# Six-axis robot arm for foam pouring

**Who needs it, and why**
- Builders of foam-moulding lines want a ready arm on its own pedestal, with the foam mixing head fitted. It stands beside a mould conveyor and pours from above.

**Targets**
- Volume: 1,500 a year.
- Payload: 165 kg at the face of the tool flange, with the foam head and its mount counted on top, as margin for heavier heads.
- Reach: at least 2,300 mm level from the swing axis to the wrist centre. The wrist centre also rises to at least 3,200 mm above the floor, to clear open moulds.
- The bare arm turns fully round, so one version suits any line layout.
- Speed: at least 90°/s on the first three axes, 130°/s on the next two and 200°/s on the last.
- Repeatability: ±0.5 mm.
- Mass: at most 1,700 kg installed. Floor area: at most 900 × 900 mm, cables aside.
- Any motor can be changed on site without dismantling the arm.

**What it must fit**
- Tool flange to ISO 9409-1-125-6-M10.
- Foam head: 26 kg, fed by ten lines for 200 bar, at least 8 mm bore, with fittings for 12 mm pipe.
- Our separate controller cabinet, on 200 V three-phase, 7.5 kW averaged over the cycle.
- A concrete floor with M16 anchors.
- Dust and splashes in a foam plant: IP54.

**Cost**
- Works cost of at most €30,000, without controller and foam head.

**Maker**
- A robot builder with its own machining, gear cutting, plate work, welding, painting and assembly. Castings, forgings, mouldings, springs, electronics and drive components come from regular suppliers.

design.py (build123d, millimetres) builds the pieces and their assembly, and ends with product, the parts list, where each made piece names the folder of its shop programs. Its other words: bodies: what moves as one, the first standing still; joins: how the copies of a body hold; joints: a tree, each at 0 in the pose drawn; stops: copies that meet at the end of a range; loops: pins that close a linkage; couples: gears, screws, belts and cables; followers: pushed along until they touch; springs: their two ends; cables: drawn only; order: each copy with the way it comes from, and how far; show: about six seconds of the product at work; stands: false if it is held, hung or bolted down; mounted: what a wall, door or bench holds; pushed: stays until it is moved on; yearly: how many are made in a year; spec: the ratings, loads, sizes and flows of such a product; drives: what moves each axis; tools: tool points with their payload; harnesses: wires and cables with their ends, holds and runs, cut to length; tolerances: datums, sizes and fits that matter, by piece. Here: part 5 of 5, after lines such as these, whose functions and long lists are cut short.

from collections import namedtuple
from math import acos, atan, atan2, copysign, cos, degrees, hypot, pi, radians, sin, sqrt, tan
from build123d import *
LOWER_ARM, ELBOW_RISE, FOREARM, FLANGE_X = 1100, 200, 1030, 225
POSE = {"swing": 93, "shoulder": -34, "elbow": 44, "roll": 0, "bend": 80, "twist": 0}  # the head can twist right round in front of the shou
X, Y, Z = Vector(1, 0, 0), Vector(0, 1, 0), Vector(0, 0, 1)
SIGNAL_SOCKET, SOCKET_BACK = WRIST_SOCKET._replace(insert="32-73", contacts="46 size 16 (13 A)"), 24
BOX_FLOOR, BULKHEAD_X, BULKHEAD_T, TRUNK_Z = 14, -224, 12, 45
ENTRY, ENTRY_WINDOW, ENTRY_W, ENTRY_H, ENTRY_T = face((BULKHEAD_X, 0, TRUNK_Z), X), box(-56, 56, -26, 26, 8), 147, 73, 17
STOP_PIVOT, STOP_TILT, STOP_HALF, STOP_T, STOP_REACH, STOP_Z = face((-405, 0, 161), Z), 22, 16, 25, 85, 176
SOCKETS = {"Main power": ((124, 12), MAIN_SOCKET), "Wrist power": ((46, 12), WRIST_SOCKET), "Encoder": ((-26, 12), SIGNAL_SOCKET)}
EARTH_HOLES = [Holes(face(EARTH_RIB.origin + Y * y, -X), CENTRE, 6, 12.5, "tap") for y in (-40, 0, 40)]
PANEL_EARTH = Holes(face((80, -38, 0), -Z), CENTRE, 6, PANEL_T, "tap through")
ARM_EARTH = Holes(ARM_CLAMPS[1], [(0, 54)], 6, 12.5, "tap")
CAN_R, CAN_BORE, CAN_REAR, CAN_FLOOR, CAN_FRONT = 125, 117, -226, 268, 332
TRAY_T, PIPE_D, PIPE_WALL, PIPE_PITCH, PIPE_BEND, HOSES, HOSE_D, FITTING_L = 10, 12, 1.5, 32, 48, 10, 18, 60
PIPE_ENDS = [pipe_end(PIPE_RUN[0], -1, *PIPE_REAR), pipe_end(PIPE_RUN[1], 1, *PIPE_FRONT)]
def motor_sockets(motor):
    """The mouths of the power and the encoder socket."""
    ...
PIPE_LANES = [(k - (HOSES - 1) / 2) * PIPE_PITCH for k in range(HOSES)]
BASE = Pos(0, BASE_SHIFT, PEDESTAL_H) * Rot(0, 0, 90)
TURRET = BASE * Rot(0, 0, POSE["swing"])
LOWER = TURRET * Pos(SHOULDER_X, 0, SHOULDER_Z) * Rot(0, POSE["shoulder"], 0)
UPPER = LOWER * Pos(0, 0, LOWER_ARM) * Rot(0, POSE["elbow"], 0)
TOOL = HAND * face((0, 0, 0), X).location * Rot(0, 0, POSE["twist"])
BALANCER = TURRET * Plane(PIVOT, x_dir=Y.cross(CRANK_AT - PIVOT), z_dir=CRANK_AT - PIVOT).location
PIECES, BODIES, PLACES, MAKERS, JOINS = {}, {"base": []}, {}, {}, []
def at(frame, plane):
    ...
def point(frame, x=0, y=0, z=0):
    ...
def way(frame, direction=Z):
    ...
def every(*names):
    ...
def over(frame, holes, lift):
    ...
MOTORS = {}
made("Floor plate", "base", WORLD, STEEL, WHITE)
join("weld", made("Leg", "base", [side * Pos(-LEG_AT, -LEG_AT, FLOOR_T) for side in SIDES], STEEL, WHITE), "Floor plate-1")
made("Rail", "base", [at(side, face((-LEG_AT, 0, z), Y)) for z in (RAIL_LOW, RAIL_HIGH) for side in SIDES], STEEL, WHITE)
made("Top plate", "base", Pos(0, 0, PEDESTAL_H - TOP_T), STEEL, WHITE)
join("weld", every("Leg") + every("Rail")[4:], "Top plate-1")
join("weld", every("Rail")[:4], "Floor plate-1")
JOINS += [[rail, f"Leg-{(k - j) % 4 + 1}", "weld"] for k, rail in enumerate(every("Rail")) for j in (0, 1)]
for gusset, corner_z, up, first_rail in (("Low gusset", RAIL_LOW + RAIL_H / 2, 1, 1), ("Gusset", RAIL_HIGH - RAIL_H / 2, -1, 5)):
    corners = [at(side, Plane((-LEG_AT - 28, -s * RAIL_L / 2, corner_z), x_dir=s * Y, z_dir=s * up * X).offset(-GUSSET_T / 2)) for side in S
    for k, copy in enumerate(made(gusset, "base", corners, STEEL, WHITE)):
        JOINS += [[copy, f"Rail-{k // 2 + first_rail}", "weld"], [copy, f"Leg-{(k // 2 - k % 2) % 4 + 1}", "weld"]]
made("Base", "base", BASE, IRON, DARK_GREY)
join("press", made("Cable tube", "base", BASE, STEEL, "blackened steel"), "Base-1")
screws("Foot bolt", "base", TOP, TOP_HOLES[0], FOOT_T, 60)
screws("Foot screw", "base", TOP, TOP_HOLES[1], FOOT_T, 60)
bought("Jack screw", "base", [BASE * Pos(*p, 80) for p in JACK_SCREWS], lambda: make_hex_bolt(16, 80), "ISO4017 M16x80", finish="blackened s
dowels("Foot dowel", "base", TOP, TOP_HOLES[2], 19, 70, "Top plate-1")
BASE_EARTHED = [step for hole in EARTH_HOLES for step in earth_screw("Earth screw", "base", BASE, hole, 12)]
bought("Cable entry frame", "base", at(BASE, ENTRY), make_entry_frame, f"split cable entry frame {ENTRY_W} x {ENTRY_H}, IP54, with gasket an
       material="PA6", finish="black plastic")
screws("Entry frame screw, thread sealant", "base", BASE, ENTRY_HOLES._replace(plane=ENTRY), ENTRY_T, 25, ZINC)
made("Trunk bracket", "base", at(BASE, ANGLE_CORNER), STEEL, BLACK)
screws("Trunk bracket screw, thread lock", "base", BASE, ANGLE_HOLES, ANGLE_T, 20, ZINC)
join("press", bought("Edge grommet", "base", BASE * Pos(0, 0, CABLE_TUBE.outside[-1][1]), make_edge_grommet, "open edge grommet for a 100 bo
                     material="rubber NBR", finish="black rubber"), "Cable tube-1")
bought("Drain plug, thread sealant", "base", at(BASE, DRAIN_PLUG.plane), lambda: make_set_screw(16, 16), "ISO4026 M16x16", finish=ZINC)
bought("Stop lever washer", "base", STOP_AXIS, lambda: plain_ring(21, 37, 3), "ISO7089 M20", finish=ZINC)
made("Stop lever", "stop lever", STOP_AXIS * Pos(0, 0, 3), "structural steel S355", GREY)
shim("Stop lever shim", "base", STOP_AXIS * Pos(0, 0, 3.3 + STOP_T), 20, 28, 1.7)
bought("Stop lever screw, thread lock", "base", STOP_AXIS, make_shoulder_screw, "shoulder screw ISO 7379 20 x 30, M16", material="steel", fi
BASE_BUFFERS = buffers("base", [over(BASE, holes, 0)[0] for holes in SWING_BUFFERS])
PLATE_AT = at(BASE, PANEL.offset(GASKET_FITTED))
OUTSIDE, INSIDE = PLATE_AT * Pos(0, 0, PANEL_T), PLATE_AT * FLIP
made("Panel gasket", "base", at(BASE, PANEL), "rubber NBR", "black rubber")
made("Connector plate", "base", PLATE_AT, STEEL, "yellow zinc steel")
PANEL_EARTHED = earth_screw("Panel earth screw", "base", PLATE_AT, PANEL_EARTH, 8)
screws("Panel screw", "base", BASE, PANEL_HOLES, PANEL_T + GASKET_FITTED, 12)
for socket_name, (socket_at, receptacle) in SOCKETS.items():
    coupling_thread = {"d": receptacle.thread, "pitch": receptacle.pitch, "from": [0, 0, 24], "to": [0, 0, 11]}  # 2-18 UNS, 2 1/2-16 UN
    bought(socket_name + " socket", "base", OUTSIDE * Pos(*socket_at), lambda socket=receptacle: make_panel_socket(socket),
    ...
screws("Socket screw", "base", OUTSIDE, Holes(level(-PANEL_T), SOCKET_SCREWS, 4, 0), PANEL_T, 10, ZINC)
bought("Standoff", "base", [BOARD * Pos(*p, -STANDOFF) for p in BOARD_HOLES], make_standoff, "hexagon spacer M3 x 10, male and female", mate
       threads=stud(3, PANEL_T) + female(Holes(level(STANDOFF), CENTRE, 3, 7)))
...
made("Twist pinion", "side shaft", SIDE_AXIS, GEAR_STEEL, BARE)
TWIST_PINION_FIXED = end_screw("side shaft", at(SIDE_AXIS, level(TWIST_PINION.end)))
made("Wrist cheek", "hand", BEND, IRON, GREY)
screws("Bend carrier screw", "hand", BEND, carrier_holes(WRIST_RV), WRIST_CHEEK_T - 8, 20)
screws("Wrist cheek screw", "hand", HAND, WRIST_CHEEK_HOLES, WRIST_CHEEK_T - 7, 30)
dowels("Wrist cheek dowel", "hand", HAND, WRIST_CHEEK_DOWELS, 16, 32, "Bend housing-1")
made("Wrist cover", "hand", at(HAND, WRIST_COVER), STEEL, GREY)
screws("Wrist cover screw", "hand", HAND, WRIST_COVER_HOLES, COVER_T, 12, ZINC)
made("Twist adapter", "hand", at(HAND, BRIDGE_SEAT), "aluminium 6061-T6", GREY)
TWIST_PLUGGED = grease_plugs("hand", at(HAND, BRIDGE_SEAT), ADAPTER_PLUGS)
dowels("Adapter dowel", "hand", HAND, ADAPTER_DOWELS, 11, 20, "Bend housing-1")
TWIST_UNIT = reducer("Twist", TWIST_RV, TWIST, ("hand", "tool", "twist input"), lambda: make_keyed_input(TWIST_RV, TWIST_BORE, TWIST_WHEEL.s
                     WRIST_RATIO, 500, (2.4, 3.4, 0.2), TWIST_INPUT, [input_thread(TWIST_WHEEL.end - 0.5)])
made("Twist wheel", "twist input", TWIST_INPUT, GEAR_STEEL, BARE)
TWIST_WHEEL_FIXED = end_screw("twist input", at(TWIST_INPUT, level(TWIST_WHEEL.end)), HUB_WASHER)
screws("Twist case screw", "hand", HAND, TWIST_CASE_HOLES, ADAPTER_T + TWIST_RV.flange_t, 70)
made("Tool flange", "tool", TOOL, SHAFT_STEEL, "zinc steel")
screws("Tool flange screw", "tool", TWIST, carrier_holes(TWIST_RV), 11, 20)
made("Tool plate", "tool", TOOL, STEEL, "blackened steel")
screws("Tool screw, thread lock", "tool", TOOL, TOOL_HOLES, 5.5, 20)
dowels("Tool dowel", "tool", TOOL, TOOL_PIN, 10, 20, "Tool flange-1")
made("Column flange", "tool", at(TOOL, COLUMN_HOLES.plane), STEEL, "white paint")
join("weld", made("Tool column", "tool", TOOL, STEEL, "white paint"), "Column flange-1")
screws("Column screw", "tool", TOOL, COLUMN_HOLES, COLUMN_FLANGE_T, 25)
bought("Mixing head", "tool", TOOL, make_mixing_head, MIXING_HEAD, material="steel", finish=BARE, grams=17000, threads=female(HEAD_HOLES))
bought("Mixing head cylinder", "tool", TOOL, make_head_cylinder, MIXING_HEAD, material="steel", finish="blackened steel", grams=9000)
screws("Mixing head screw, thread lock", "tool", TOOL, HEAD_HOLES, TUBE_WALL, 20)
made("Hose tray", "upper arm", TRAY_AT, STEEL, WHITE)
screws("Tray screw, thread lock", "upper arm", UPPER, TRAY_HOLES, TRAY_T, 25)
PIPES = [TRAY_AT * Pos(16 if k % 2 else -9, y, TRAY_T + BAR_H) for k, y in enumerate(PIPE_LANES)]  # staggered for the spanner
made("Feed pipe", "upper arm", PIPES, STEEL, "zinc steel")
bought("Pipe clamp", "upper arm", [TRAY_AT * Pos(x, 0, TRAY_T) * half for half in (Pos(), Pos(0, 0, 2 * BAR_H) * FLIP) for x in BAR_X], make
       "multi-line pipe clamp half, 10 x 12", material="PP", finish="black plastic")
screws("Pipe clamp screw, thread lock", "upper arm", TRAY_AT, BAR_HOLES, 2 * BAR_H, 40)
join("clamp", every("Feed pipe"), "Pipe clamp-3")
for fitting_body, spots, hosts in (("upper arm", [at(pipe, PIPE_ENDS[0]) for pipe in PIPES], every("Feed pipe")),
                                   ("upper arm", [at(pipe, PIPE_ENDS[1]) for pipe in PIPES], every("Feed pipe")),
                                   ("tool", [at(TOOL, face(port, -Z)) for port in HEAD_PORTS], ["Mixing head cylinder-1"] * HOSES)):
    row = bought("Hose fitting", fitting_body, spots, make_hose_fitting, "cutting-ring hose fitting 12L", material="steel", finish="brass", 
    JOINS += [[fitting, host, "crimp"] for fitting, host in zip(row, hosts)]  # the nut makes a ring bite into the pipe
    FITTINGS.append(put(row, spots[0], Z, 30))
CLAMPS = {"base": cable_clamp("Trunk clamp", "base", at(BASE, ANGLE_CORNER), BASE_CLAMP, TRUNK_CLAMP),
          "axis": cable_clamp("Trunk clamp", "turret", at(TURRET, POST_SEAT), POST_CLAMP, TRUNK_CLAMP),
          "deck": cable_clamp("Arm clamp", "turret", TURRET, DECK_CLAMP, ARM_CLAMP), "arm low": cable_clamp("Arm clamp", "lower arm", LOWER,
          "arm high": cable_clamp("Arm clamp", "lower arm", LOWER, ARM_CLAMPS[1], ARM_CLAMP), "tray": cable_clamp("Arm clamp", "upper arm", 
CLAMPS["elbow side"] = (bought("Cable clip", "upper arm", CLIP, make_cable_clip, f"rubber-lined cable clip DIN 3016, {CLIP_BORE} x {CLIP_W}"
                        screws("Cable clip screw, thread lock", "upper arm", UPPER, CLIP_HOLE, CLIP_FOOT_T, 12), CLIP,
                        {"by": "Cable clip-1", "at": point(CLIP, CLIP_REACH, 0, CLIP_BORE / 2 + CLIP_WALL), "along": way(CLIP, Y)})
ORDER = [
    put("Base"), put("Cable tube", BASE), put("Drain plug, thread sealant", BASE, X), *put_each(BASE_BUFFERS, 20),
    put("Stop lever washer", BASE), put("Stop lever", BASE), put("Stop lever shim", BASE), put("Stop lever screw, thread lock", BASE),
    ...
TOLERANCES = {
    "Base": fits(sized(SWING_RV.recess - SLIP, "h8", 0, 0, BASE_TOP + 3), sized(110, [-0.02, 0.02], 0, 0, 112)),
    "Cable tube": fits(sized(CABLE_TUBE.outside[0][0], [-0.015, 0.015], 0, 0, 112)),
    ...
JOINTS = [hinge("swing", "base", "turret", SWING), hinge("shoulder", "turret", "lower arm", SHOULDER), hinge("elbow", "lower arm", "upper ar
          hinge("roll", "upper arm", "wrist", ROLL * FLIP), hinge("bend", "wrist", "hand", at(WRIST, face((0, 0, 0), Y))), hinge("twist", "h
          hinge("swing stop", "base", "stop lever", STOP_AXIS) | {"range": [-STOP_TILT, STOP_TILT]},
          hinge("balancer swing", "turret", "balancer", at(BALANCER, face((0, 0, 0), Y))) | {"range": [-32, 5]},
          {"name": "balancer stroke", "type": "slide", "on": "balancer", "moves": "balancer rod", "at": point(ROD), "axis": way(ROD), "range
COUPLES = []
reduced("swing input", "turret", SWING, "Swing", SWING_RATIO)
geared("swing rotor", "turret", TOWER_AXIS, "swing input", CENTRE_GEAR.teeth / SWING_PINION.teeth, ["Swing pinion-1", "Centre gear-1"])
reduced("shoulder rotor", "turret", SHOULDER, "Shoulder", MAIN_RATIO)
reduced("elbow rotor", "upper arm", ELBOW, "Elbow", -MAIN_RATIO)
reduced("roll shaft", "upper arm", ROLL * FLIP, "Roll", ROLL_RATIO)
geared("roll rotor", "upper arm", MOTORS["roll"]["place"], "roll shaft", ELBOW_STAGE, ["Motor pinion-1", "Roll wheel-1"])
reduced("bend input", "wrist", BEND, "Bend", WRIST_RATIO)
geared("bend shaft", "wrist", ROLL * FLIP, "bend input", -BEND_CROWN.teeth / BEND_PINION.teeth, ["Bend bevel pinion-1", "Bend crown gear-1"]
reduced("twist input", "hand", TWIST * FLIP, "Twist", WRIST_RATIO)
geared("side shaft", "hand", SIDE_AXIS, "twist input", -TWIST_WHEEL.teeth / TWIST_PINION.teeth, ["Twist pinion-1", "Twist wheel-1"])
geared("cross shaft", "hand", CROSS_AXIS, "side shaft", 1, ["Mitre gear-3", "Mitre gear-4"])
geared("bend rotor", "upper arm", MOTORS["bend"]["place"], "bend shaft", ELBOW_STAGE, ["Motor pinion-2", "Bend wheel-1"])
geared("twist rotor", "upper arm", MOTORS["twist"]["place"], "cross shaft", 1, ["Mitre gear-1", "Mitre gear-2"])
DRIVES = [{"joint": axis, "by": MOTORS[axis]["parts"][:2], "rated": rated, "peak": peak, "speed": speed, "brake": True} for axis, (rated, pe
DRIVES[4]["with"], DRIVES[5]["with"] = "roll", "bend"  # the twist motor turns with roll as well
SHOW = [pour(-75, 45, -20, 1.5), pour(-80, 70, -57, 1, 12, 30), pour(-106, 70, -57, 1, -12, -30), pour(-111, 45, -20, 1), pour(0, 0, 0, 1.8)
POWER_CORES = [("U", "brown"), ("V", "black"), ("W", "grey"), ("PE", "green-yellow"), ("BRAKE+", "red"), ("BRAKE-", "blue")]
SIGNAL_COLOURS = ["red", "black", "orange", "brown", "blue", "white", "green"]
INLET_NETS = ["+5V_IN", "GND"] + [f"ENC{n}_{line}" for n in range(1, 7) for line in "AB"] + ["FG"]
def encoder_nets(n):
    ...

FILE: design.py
def motor_plugs(axis, frame, *exits):
    motor, plugs = MOTORS[axis], {}
    for kind, part, plug, mouth, angled in zip(("power", "encoder"), (0, 4), (f"M{motor['size'].plug} 6", "M17 8"), motor_sockets(motor["size"]), exits):
        place = at(motor["place"], mouth)
        plugs[f"{axis} {kind}"] = {"on": motor["parts"][part], "by": plug, "at": point(place), "out": way(place), "keyed": "coded insert and axis label"}
        plugs[f"{axis} {kind}"] |= {"exit": way(frame, angled)} if angled else {}
    return plugs

def panel_end(name):
    back = PLACES[name + " socket"][0] * Pos(0, 0, -SOCKET_BACK)
    return {"on": name + " socket-1", "by": "solder", "at": point(back), "out": way(INSIDE), "pins": {str(n + 1): point(back, *p) for n, p in enumerate(SOCKETS[name][1].pins)}}


def socket_pins(number):
    """The contacts of a motor's U, V, W, earth and brake. In the main socket 1 to 9 are of size 8, and 10 to 13 of size 4."""
    k = number % 3
    return [3 * k + 1, 3 * k + 2, 3 * k + 3, 10 + k, 14 + 2 * k, 15 + 2 * k] if number < 3 else range(6 * k + 1, 6 * k + 7)


def sleeved(*via):
    return {"via": list(via), "cover": "sleeve"}


def led(frame, *points):
    return [point(frame, *p) for p in points]


EARTH_WIRE = "10 mm2 green-yellow PTFE flex 600 V"
MOTOR_WIRES = [["PE", *ends, EARTH_WIRE, 0] for ends in (("main power.13", "earth.1"), ("bond.1", "arm earth.1"))]
ENCODER_CABLES = []
for number, motor_axis in enumerate(POSE):
    source, section, amps = ("main power", 10, 29) if number < 3 else ("wrist power", 2.5, 12)
    MOTOR_WIRES += [[net if net == "PE" else f"{motor_axis} {net}", f"{source}.{socket_pins(number)[k]}", f"{motor_axis} power.{k + 1}",
                     f"{section if k < 4 else 0.5} mm2 {colour} PTFE flex 600 V", (amps, amps, amps, 0, 1, 1)[k]] for k, (net, colour) in enumerate(POWER_CORES)]
    ENCODER_CABLES.append({"kind": "6x0.2 screened torsion robot cable", "d": 5.8, "from": f"J{number + 1}", "to": motor_axis + " encoder",
                           "cores": [[net, str(k + 1), str(k + 1), SIGNAL_COLOURS[k], 0.15 if k < 2 else 0.02] for k, net in enumerate(encoder_nets(number + 1))]})
HARNESSES = [
    {"name": "Arm", "after": every("Arm clamp screw, thread lock")[-1], "wires": MOTOR_WIRES, "cables": ENCODER_CABLES,
     "ends": {"main power": panel_end("Main power"), "wrist power": panel_end("Wrist power"),
              **{name: {"on": screw, "by": "ring M6", "at": point(at(BASE, hole.plane)), "out": way(BASE, -Z), "row": way(BASE, -X)}
                 for name, screw, hole in zip(("earth", "bond"), every("Earth screw"), EARTH_HOLES)},
              "arm earth": {"on": "Earth screw-4", "by": "ring M6", "at": point(over(LOWER, ARM_EARTH, 0)[0]), "out": way(LOWER, -Z), "row": way(LOWER, -Y)},
              **{f"J{n}": {"board": "Encoder board-1", "ref": f"J{n}", "keyed": "axis label"} for n in range(1, 7)},
              **motor_plugs("swing", TURRET, -Y, -Y), **motor_plugs("shoulder", TURRET, None, None), **motor_plugs("elbow", UPPER, (1, 2), (2, 1)),
              **motor_plugs("roll", UPPER, (1, -3), (2, -1)), **motor_plugs("bend", UPPER, (-1, 1), Y), **motor_plugs("twist", UPPER, (-1, 1), (1, 3))},
     "holds": {**{name: clamp[3] for name, clamp in CLAMPS.items()},
               "entry": {"by": "Cable entry frame-1", "at": point(at(BASE, ENTRY), z=ENTRY_T / 2), "along": way(BASE, X)},
               "base fork": {"at": point(BASE, -255, 0, TRUNK_Z), "along": way(BASE, X)}, "turret fork": {"at": point(TURRET, 6, 0, 803), "along": way(TURRET)},
               "elbow fork": {"at": point(UPPER, 84, -40, 375), "along": way(UPPER, Y)}},
     # The slack in the base lets the connector plate come 80 mm off, for the battery and the board.
     "runs": [sleeved("main power", 285, "base fork"), sleeved("wrist power", 250, *led(BASE, (-325, 30, 105)), "base fork"), ["earth", 160, "base fork"], ["bond", 155, "base fork"],
              *[[f"J{n}", 295, "base fork"] for n in range(1, 7)],
              sleeved("base fork", 39.5, "entry", 264, *led(BASE, (-130, 0, 34), (-50, 0, 30)), "base", 661, "axis", 43, "turret fork"),
              sleeved("turret fork", 495, *led(TURRET, (-25, 15, 860), (-70, 20, 800), (-60, 15, 640)), "swing power"),
              ["turret fork", 430, *led(TURRET, (-35, 10, 875), (-95, 10, 810), (-90, 20, 730)), "swing encoder"],
              sleeved("turret fork", 475, *led(TURRET, (10, 50, 860), (20, 130, 780), (20, 220, 700)), "shoulder power"),
              ["turret fork", 665, *led(TURRET, (25, 50, 870), (45, 150, 770), (50, 300, 660), (90, 400, 680)), "shoulder encoder"],
              {"via": ["turret fork", 810, *led(TURRET, (-70, -35, 890), (-150, -65, 800), (-130, -85, 620), (-40, -170, 520)), "deck",
                       930, *led(TURRET, (115, -435, 535), (215, -470, 690), (265, -435, 880)), "arm low", 253, "arm high",
                       1155, *led(LOWER, (70, -440, 950), (-60, -520, 1150), (60, -540, 1330), (280, -420, 1310)), "tray", 220, "elbow fork"], "cover": "conduit 26"},
              ["arm low", 260, "arm earth"],
              sleeved("elbow fork", 190, "roll power"), ["elbow fork", 255, "roll encoder"],
              sleeved("elbow fork", 480, *led(UPPER, (60, 80, 385), (-20, 90, 385), (-50, 0, 385)), "bend power"),
              ["elbow fork", 385, *led(UPPER, (55, 40, 400), (-30, 35, 400)), "bend encoder"],
              sleeved("elbow fork", 565, *led(UPPER, (85, 150, 370), (20, 215, 365), (-40, 130, 350)), "twist power"),
              ["elbow fork", 310, *led(UPPER, (65, 60, 330), (-10, 85, 300)), "twist encoder"],
              sleeved("elbow fork", 560, *led(UPPER, (110, 150, 365), (160, 232, 270), (172, 232, 165)), "elbow side"),
              sleeved("elbow side", 425, *led(UPPER, (170, 232, -60), (90, 215, -165)), "elbow power"),
              ["elbow side", 310, *led(UPPER, (165, 245, -30), (90, 235, -105)), "elbow encoder"]]},
    {"name": "Panel bond", "after": every("Arm clamp screw, thread lock")[-1], "runs": [["base", 180, "plate"]], "wires": [["PE", "base.1", "plate.1", EARTH_WIRE, 0]],
     "ends": {"base": {"on": "Earth screw-3", "by": "ring M6", "at": point(at(BASE, EARTH_HOLES[2].plane)), "out": way(BASE, Y), "row": way(BASE, -X)},
              "plate": {"on": "Panel earth screw-1", "by": "ring M6", "at": point(at(PLATE_AT, PANEL_EARTH.plane)), "out": way(BASE, Y), "row": way(BASE, X)}}},
    {"name": "Encoder inlet", "after": every("Battery screw")[-1], "ends": {"socket": panel_end("Encoder"), "J7": {"board": "Encoder board-1", "ref": "J7"}},
     "runs": [{"via": ["socket", 95, "J7"], "cover": "twisted"}],
     "wires": [[net, f"socket.{k + 1}", f"J7.{k + 1}", ("AWG22 red", "AWG22 black")[k] if k < 2 else ("AWG26 blue", "AWG26 white")[k % 2], 0.9 if k < 2 else 0.02]
               for k, net in enumerate(INLET_NETS)]},
    {"name": "Battery", "after": every("Battery screw")[-1], "runs": [["cell", 100, "J8"]],
     "ends": {"cell": {"on": "Encoder battery-1", "by": "lead", "at": point(BATTERY, -29, 0, 30), "out": way(BATTERY, -X), "row": way(BATTERY, Y), "pitch": 2.5},
              "J8": {"board": "Encoder board-1", "ref": "J8"}},
     "wires": [["CELL", "cell.1", "J8.1", "AWG24 red", 0.01], ["GND", "cell.2", "J8.2", "AWG24 black", 0.01]]}]
for number, (floor_cable, across) in enumerate(zip(SOCKETS, (26, 22, 18))):
    plug_x, plug_y, plug_z = point(PLACES[floor_cable + " plug"][0], z=104)
    HARNESSES.append({
        "name": floor_cable + " floor cable", "cables": [{"kind": "ready-made robot cable", "d": across, "from": "plug", "to": "controller"}],
        "ends": {"plug": {"on": floor_cable + " socket-1", "drawn": floor_cable + " plug-1", "by": "M40 18", "at": [plug_x, plug_y, plug_z], "out": way(OUTSIDE),
                          "keyed": "insert turned to a position of its own"},
                 "controller": {"by": "open", "at": [-440 + 35 * number, -740 - 15 * number, across / 2], "out": [0.6, 0.8, 0]}},
        "runs": [["plug", 935 + 25 * number, [plug_x - 30, plug_y - 120, plug_z - 160], [-250 + 40 * number, -555, 190], "controller"]]})

# Polyol, isocyanate and hydraulic hoses: from the pipes on the forearm in a slack arch to the mixing head, and from the dosing plant to the pipes.
HOSE_ARCH = [(547, 1982), (777, 1947), (927, 1657)]  # x and z in the turret's frame
HOSE_DROP, SUPPLY_ARCH, SUPPLY_END = (964, 1213), [(-563, 2197), (-1123, 2127)], (-1823, 2042)
HOSE_SLACK = [0.3, -0.6, 0.9, -0.2, 0.6, -0.9, 0.1, -0.4, 0.7, -0.7]
HOSE_RUNS = []


def hose_end(body, k, sense):
    place = PLACES["Hose fitting"][k]
    return [body, point(place, z=FITTING_L), way(place, sense * Z)]


for number, (lane, slack) in enumerate(zip(PIPE_LANES, HOSE_SLACK)):
    arch = [["upper arm", point(TURRET, x + 25 * k * slack, lane * (0.6 + 0.1 * k), z + 25 * slack)] for k, (x, z) in enumerate(HOSE_ARCH)]
    drop = ["tool", point(TURRET, HOSE_DROP[0] + 60 * slack, 0.8 * lane, HOSE_DROP[1])]
    supply = [["upper arm", point(TURRET, x, 0.6 * lane, z + 45 * slack - 0.3 * lane - 0.9 * max(lane - 48, 0))] for x, z in SUPPLY_ARCH]
    plant = ["turret", point(TURRET, SUPPLY_END[0], 0.4 * lane, SUPPLY_END[1] + 70 * slack - 0.9 * max(lane - 48, 0)), way(TURRET, -X)]
    for through in ([hose_end("upper arm", HOSES + number, 1), *arch, drop, hose_end("tool", 2 * HOSES + number, -1)], [hose_end("upper arm", number, 1), *supply, plant]):
        HOSE_RUNS.append({"d": HOSE_D, "finish": "black rubber", "through": through})


def copies(name):
    piece = MAKERS[name]()
    return [place * piece for place in PLACES[name]]


if __name__ == "__main__":
    assembly = Compound(children=[
        *copies("Floor plate"),  # Floor plate
        *copies("Leg"),  # Leg
        *copies("Rail"),  # Rail
        *copies("Top plate"),  # Top plate
        *copies("Low gusset"),  # Low gusset
        *copies("Gusset"),  # Gusset
        *copies("Base"),  # Base
        *copies("Cable tube"),  # Cable tube
        *copies("Foot bolt"),  # Foot bolt
        *copies("Foot screw"),  # Foot screw
        *copies("Jack screw"),  # Jack screw
        *copies("Foot dowel"),  # Foot dowel
        *copies("Earth screw"),  # Earth screw
        *copies("Toothed washer"),  # Toothed washer
        *copies("Cable entry frame"),  # Cable entry frame
        *copies("Entry frame screw, thread sealant"),  # Entry frame screw, thread sealant
        *copies("Trunk bracket"),  # Trunk bracket
        *copies("Trunk bracket screw, thread lock"),  # Trunk bracket screw, thread lock
        *copies("Edge grommet"),  # Edge grommet
        *copies("Drain plug, thread sealant"),  # Drain plug, thread sealant
        *copies("Stop lever washer"),  # Stop lever washer
        *copies("Stop lever"),  # Stop lever
        *copies("Stop lever shim"),  # Stop lever shim
        *copies("Stop lever screw, thread lock"),  # Stop lever screw, thread lock
        *copies("Buffer"),  # Buffer
        *copies("Panel gasket"),  # Panel gasket
        *copies("Connector plate"),  # Connector plate
        *copies("Panel earth screw"),  # Panel earth screw
        *copies("Panel screw"),  # Panel screw
        *copies("Main power socket"),  # Main power socket
        *copies("Main power plug"),  # Main power plug
        *copies("Wrist power socket"),  # Wrist power socket
        *copies("Wrist power plug"),  # Wrist power plug
        *copies("Encoder socket"),  # Encoder socket
        *copies("Encoder plug"),  # Encoder plug
        *copies("Socket screw"),  # Socket screw
        *copies("Standoff"),  # Standoff
        *copies("Encoder board"),  # Encoder board
        *copies("Board screw"),  # Board screw
        *copies("Encoder battery"),  # Encoder battery
        *copies("Battery screw"),  # Battery screw
        *copies("Swing reducer case"),  # Swing reducer case
        *copies("Swing reducer carrier"),  # Swing reducer carrier
        *copies("Swing reducer input gear"),  # Swing reducer input gear
        *copies("Swing case O-ring"),  # Swing case O-ring
        *copies("Swing carrier O-ring"),  # Swing carrier O-ring
        *copies("Centre gear"),  # Centre gear
        *copies("Centre gear screw, thread lock"),  # Centre gear screw, thread lock
        *copies("Swing carrier screw"),  # Swing carrier screw
        *copies("Turret"),  # Turret
        *copies("Swing case screw"),  # Swing case screw
        *copies("Cable tube seal"),  # Cable tube seal
        *copies("Swing pinion"),  # Swing pinion
        *copies("Swing pinion bearing inner ring"),  # Swing pinion bearing inner ring
        *copies("Swing pinion bearing outer ring"),  # Swing pinion bearing outer ring
        *copies("Swing pinion circlip"),  # Swing pinion circlip
        *copies("Swing bearing circlip"),  # Swing bearing circlip
        *copies("Swing pinion seal"),  # Swing pinion seal
        *copies("Main motor stator"),  # Main motor stator
        *copies("Main motor rotor"),  # Main motor rotor
        *copies("Main motor ball cage"),  # Main motor ball cage
        *copies("Main motor brake"),  # Main motor brake
        *copies("Main motor encoder"),  # Main motor encoder
        *copies("Main motor screw"),  # Main motor screw
        *copies("Grease plug, thread sealant"),  # Grease plug, thread sealant
        *copies("Cable post"),  # Cable post
        *copies("Cable post screw, thread lock"),  # Cable post screw, thread lock
        *copies("Turret cheek"),  # Turret cheek
        *copies("Turret cheek screw"),  # Turret cheek screw
        *copies("Lower arm"),  # Lower arm
        *copies("Shoulder reducer case"),  # Shoulder reducer case
        *copies("Shoulder reducer carrier"),  # Shoulder reducer carrier
        *copies("Shoulder reducer input gear"),  # Shoulder reducer input gear
        *copies("Shoulder case O-ring"),  # Shoulder case O-ring
        *copies("Shoulder carrier O-ring"),  # Shoulder carrier O-ring
        *copies("Elbow reducer case"),  # Elbow reducer case
        *copies("Elbow reducer carrier"),  # Elbow reducer carrier
        *copies("Elbow reducer input gear"),  # Elbow reducer input gear
        *copies("Elbow case O-ring"),  # Elbow case O-ring
        *copies("Elbow carrier O-ring"),  # Elbow carrier O-ring
        *copies("Shoulder carrier screw"),  # Shoulder carrier screw
        *copies("Elbow carrier screw"),  # Elbow carrier screw
        *copies("Shoulder case screw"),  # Shoulder case screw
        *copies("Elbow case washer"),  # Elbow case washer
        *copies("Elbow case screw"),  # Elbow case screw
        *copies("Elbow housing"),  # Elbow housing
        *copies("Stop bar"),  # Stop bar
        *copies("Stop bar screw, thread lock"),  # Stop bar screw, thread lock
        *copies("Input seal"),  # Input seal
        *copies("Arm cover"),  # Arm cover
        *copies("Arm cover screw"),  # Arm cover screw
        *copies("Shoulder journal"),  # Shoulder journal
        *copies("Journal flange screw, thread lock"),  # Journal flange screw, thread lock
        *copies("Shoulder support bearing inner ring"),  # Shoulder support bearing inner ring
        *copies("Shoulder support bearing outer ring"),  # Shoulder support bearing outer ring
        *copies("Journal washer"),  # Journal washer
        *copies("Journal end screw, thread lock"),  # Journal end screw, thread lock
        *copies("Balancer housing"),  # Balancer housing
        *copies("Balancer cap"),  # Balancer cap
        *copies("Balancer cap screw"),  # Balancer cap screw
        *copies("Jack hole plug, thread sealant"),  # Jack hole plug, thread sealant
        *copies("Bush"),  # Bush
        *copies("Rod wiper"),  # Rod wiper
        *copies("Grease nipple"),  # Grease nipple
        *copies("Balancer spring"),  # Balancer spring
        *copies("Inner spring"),  # Inner spring
        *copies("Balancer rod"),  # Balancer rod
        *copies("Spring plate"),  # Spring plate
        *copies("Guide ring"),  # Guide ring
        *copies("Spring plate screw, thread lock"),  # Spring plate screw, thread lock
        *copies("Rod stud, thread lock"),  # Rod stud, thread lock
        *copies("Rod eye"),  # Rod eye
        *copies("Crank pin"),  # Crank pin
        *copies("Rod eye bearing inner ring"),  # Rod eye bearing inner ring
        *copies("Rod eye bearing outer ring"),  # Rod eye bearing outer ring
        *copies("Crank washer"),  # Crank washer
        *copies("Crank screw, thread lock"),  # Crank screw, thread lock
        *copies("Balancer stand"),  # Balancer stand
        *copies("Trunnion pin"),  # Trunnion pin
        *copies("Trunnion bearing inner ring"),  # Trunnion bearing inner ring
        *copies("Trunnion bearing outer ring"),  # Trunnion bearing outer ring
        *copies("Stand screw"),  # Stand screw
        *copies("Stand dowel"),  # Stand dowel
        *copies("Trunnion screw"),  # Trunnion screw
        *copies("Roll wheel"),  # Roll wheel
        *copies("Bend wheel"),  # Bend wheel
        *copies("Roll wheel bearing inner ring"),  # Roll wheel bearing inner ring
        *copies("Roll wheel bearing outer ring"),  # Roll wheel bearing outer ring
        *copies("Retaining washer"),  # Retaining washer
        *copies("Retaining screw, thread lock"),  # Retaining screw, thread lock
        *copies("Bend wheel bearing inner ring"),  # Bend wheel bearing inner ring
        *copies("Bend wheel bearing outer ring"),  # Bend wheel bearing outer ring
        *copies("Bend wheel front bearing inner ring"),  # Bend wheel front bearing inner ring
        *copies("Bend wheel front bearing outer ring"),  # Bend wheel front bearing outer ring
        *copies("Roll wheel circlip"),  # Roll wheel circlip
        *copies("Bend wheel circlip"),  # Bend wheel circlip
        *copies("Bearing retainer"),  # Bearing retainer
        *copies("Retainer screw, thread lock"),  # Retainer screw, thread lock
        *copies("Coupling seal"),  # Coupling seal
        *copies("Motor plate"),  # Motor plate
        *copies("Motor plate screw"),  # Motor plate screw
        *copies("Motor plate dowel"),  # Motor plate dowel
        *copies("Wrist motor stator"),  # Wrist motor stator
        *copies("Wrist motor rotor"),  # Wrist motor rotor
        *copies("Wrist motor ball cage"),  # Wrist motor ball cage
        *copies("Wrist motor brake"),  # Wrist motor brake
        *copies("Wrist motor encoder"),  # Wrist motor encoder
        *copies("Wrist motor screw"),  # Wrist motor screw
        *copies("Motor pinion"),  # Motor pinion
        *copies("Pinion cap"),  # Pinion cap
        *copies("Pinion screw, thread lock"),  # Pinion screw, thread lock
        *copies("Twist coupling"),  # Twist coupling
        *copies("Coupling screw, thread lock"),  # Coupling screw, thread lock
        *copies("Roll tube"),  # Roll tube
        *copies("Bend tube"),  # Bend tube
        *copies("Twist tube"),  # Twist tube
        *copies("Tube guide"),  # Tube guide
        *copies("Forearm"),  # Forearm
        *copies("Forearm washer"),  # Forearm washer
        *copies("Forearm screw"),  # Forearm screw
        *copies("Roll input seal"),  # Roll input seal
        *copies("Roll reducer case"),  # Roll reducer case
        *copies("Roll reducer carrier"),  # Roll reducer carrier
        *copies("Roll reducer input gear"),  # Roll reducer input gear
        *copies("Roll case O-ring"),  # Roll case O-ring
        *copies("Roll carrier O-ring"),  # Roll carrier O-ring
        *copies("Roll case screw"),  # Roll case screw
        *copies("Wrist housing"),  # Wrist housing
        *copies("Roll carrier screw"),  # Roll carrier screw
        *copies("Bend bevel pinion"),  # Bend bevel pinion
        *copies("Neck bearing inner ring"),  # Neck bearing inner ring
        *copies("Neck bearing outer ring"),  # Neck bearing outer ring
        *copies("Pinion shim"),  # Pinion shim
        *copies("Neck sleeve"),  # Neck sleeve
        *copies("Neck shim"),  # Neck shim
        *copies("Neck ring"),  # Neck ring
        *copies("Twist shaft"),  # Twist shaft

        *copies("Twist shaft bearing inner ring"),  # Twist shaft bearing inner ring
        *copies("Twist shaft bearing outer ring"),  # Twist shaft bearing outer ring
        *copies("Twist shaft rear bearing inner ring"),  # Twist shaft rear bearing inner ring
        *copies("Twist shaft rear bearing outer ring"),  # Twist shaft rear bearing outer ring
        *copies("Twist shaft circlip"),  # Twist shaft circlip
        *copies("Twist spacer"),  # Twist spacer
        *copies("Bend reducer case"),  # Bend reducer case
        *copies("Bend reducer carrier"),  # Bend reducer carrier
        *copies("Bend reducer input gear"),  # Bend reducer input gear
        *copies("Bend case O-ring"),  # Bend case O-ring
        *copies("Bend carrier O-ring"),  # Bend carrier O-ring
        *copies("Bend case screw"),  # Bend case screw
        *copies("Bend crown gear"),  # Bend crown gear
        *copies("Hub washer"),  # Hub washer
        *copies("Cross shaft"),  # Cross shaft
        *copies("Cross shaft bearing inner ring"),  # Cross shaft bearing inner ring
        *copies("Cross shaft bearing outer ring"),  # Cross shaft bearing outer ring
        *copies("Cross shaft circlip"),  # Cross shaft circlip
        *copies("Cross shaft shim"),  # Cross shaft shim
        *copies("Mitre shim"),  # Mitre shim
        *copies("Side shaft"),  # Side shaft
        *copies("Bend housing"),  # Bend housing
        *copies("Side shaft bearing inner ring"),  # Side shaft bearing inner ring
        *copies("Side shaft bearing outer ring"),  # Side shaft bearing outer ring
        *copies("Circlip"),  # Circlip
        *copies("Bend support bearing inner ring"),  # Bend support bearing inner ring
        *copies("Bend support bearing outer ring"),  # Bend support bearing outer ring
        *copies("Bend joint seal"),  # Bend joint seal
        *copies("Key"),  # Key
        *copies("Mitre gear"),  # Mitre gear
        *copies("Twist pinion"),  # Twist pinion
        *copies("Wrist cheek"),  # Wrist cheek
        *copies("Bend carrier screw"),  # Bend carrier screw
        *copies("Wrist cheek screw"),  # Wrist cheek screw
        *copies("Wrist cheek dowel"),  # Wrist cheek dowel
        *copies("Wrist cover"),  # Wrist cover
        *copies("Wrist cover screw"),  # Wrist cover screw
        *copies("Twist adapter"),  # Twist adapter
        *copies("Adapter dowel"),  # Adapter dowel
        *copies("Twist reducer case"),  # Twist reducer case
        *copies("Twist reducer carrier"),  # Twist reducer carrier
        *copies("Twist reducer input gear"),  # Twist reducer input gear
        *copies("Twist case O-ring"),  # Twist case O-ring
        *copies("Twist carrier O-ring"),  # Twist carrier O-ring
        *copies("Twist wheel"),  # Twist wheel
        *copies("Twist case screw"),  # Twist case screw
        *copies("Tool flange"),  # Tool flange
        *copies("Tool flange screw"),  # Tool flange screw
        *copies("Tool plate"),  # Tool plate
        *copies("Tool screw, thread lock"),  # Tool screw, thread lock
        *copies("Tool dowel"),  # Tool dowel
        *copies("Column flange"),  # Column flange
        *copies("Tool column"),  # Tool column
        *copies("Column screw"),  # Column screw
        *copies("Mixing head"),  # Mixing head
        *copies("Mixing head cylinder"),  # Mixing head cylinder
        *copies("Mixing head screw, thread lock"),  # Mixing head screw, thread lock
        *copies("Hose tray"),  # Hose tray
        *copies("Tray screw, thread lock"),  # Tray screw, thread lock
        *copies("Feed pipe"),  # Feed pipe
        *copies("Pipe clamp"),  # Pipe clamp
        *copies("Pipe clamp screw, thread lock"),  # Pipe clamp screw, thread lock
        *copies("Hose fitting"),  # Hose fitting
        *copies("Trunk clamp"),  # Trunk clamp
        *copies("Trunk clamp screw, thread lock"),  # Trunk clamp screw, thread lock
        *copies("Arm clamp"),  # Arm clamp
        *copies("Arm clamp screw, thread lock"),  # Arm clamp screw, thread lock
        *copies("Cable clip"),  # Cable clip
        *copies("Cable clip screw, thread lock"),  # Cable clip screw, thread lock
        *copies("Filler plug, thread sealant"),  # Filler plug, thread sealant
        *copies("Input gear screw, thread lock"),  # Input gear screw, thread lock
    ])

product = {
    "name": "Six-axis industrial robot arm, 165 kg, on a pedestal, with a foam mixing head",
    "yearly": 1500,
    "pieces": PIECES,
    "bodies": BODIES,
    "joins": JOINS,
    "joints": JOINTS,
    "couples": COUPLES,
    "loops": [{"between": ["balancer rod", "lower arm"], "at": point(ROD_EYE), "axis": way(ROD_EYE)}],
    "followers": [{"joint": "swing stop", "between": ["Stop lever-1", "Turret-1"], "pushed": True}],
    "stops": [{"joint": "swing stop", "at": s * STOP_TILT, "between": ["Stop lever-1", buffer]} for s, buffer in zip((1, -1), BASE_BUFFERS)],
    "springs": [{"copy": copy, "from": ["balancer rod", point(seat)], "to": ["balancer", point(BALANCER, z=CAN_FLOOR)]}
                for copy, seat in (("Balancer spring-1", ROD), ("Inner spring-1", INNER_SEAT))],
    "drives": DRIVES,
    "tools": [{"on": "Tool flange-1", "at": point(TOOL, z=FLANGE_X), "payload_kg": 165}],
    "harnesses": HARNESSES,
    "cables": HOSE_RUNS,
    "tolerances": TOLERANCES,
    "order": ORDER,
    "show": SHOW,
    "stands": False,
    "mounted": ["Floor plate-1"],  # by eight M16 floor anchors, which belong to the building
    # Covers, motors and gear cases that stay shut in service are bedded in liquid gasket
    # The arm weighs 1,200 kg; 280 kg for pedestal, head and hose gear is an estimate.
    "spec": {"grams": 1480000, "volts": 200, "watts": 7500, "ip": 54, "mates": [["Tool flange-1", "PCD 125"]],
             "flows": [{"of": "oil", "bar": 200, "bore": 8, "in": point(at(PIPES[0], PIPE_ENDS[0]), z=-2), "out": point(at(PIPES[0], PIPE_ENDS[1]), z=-2)}]},
}
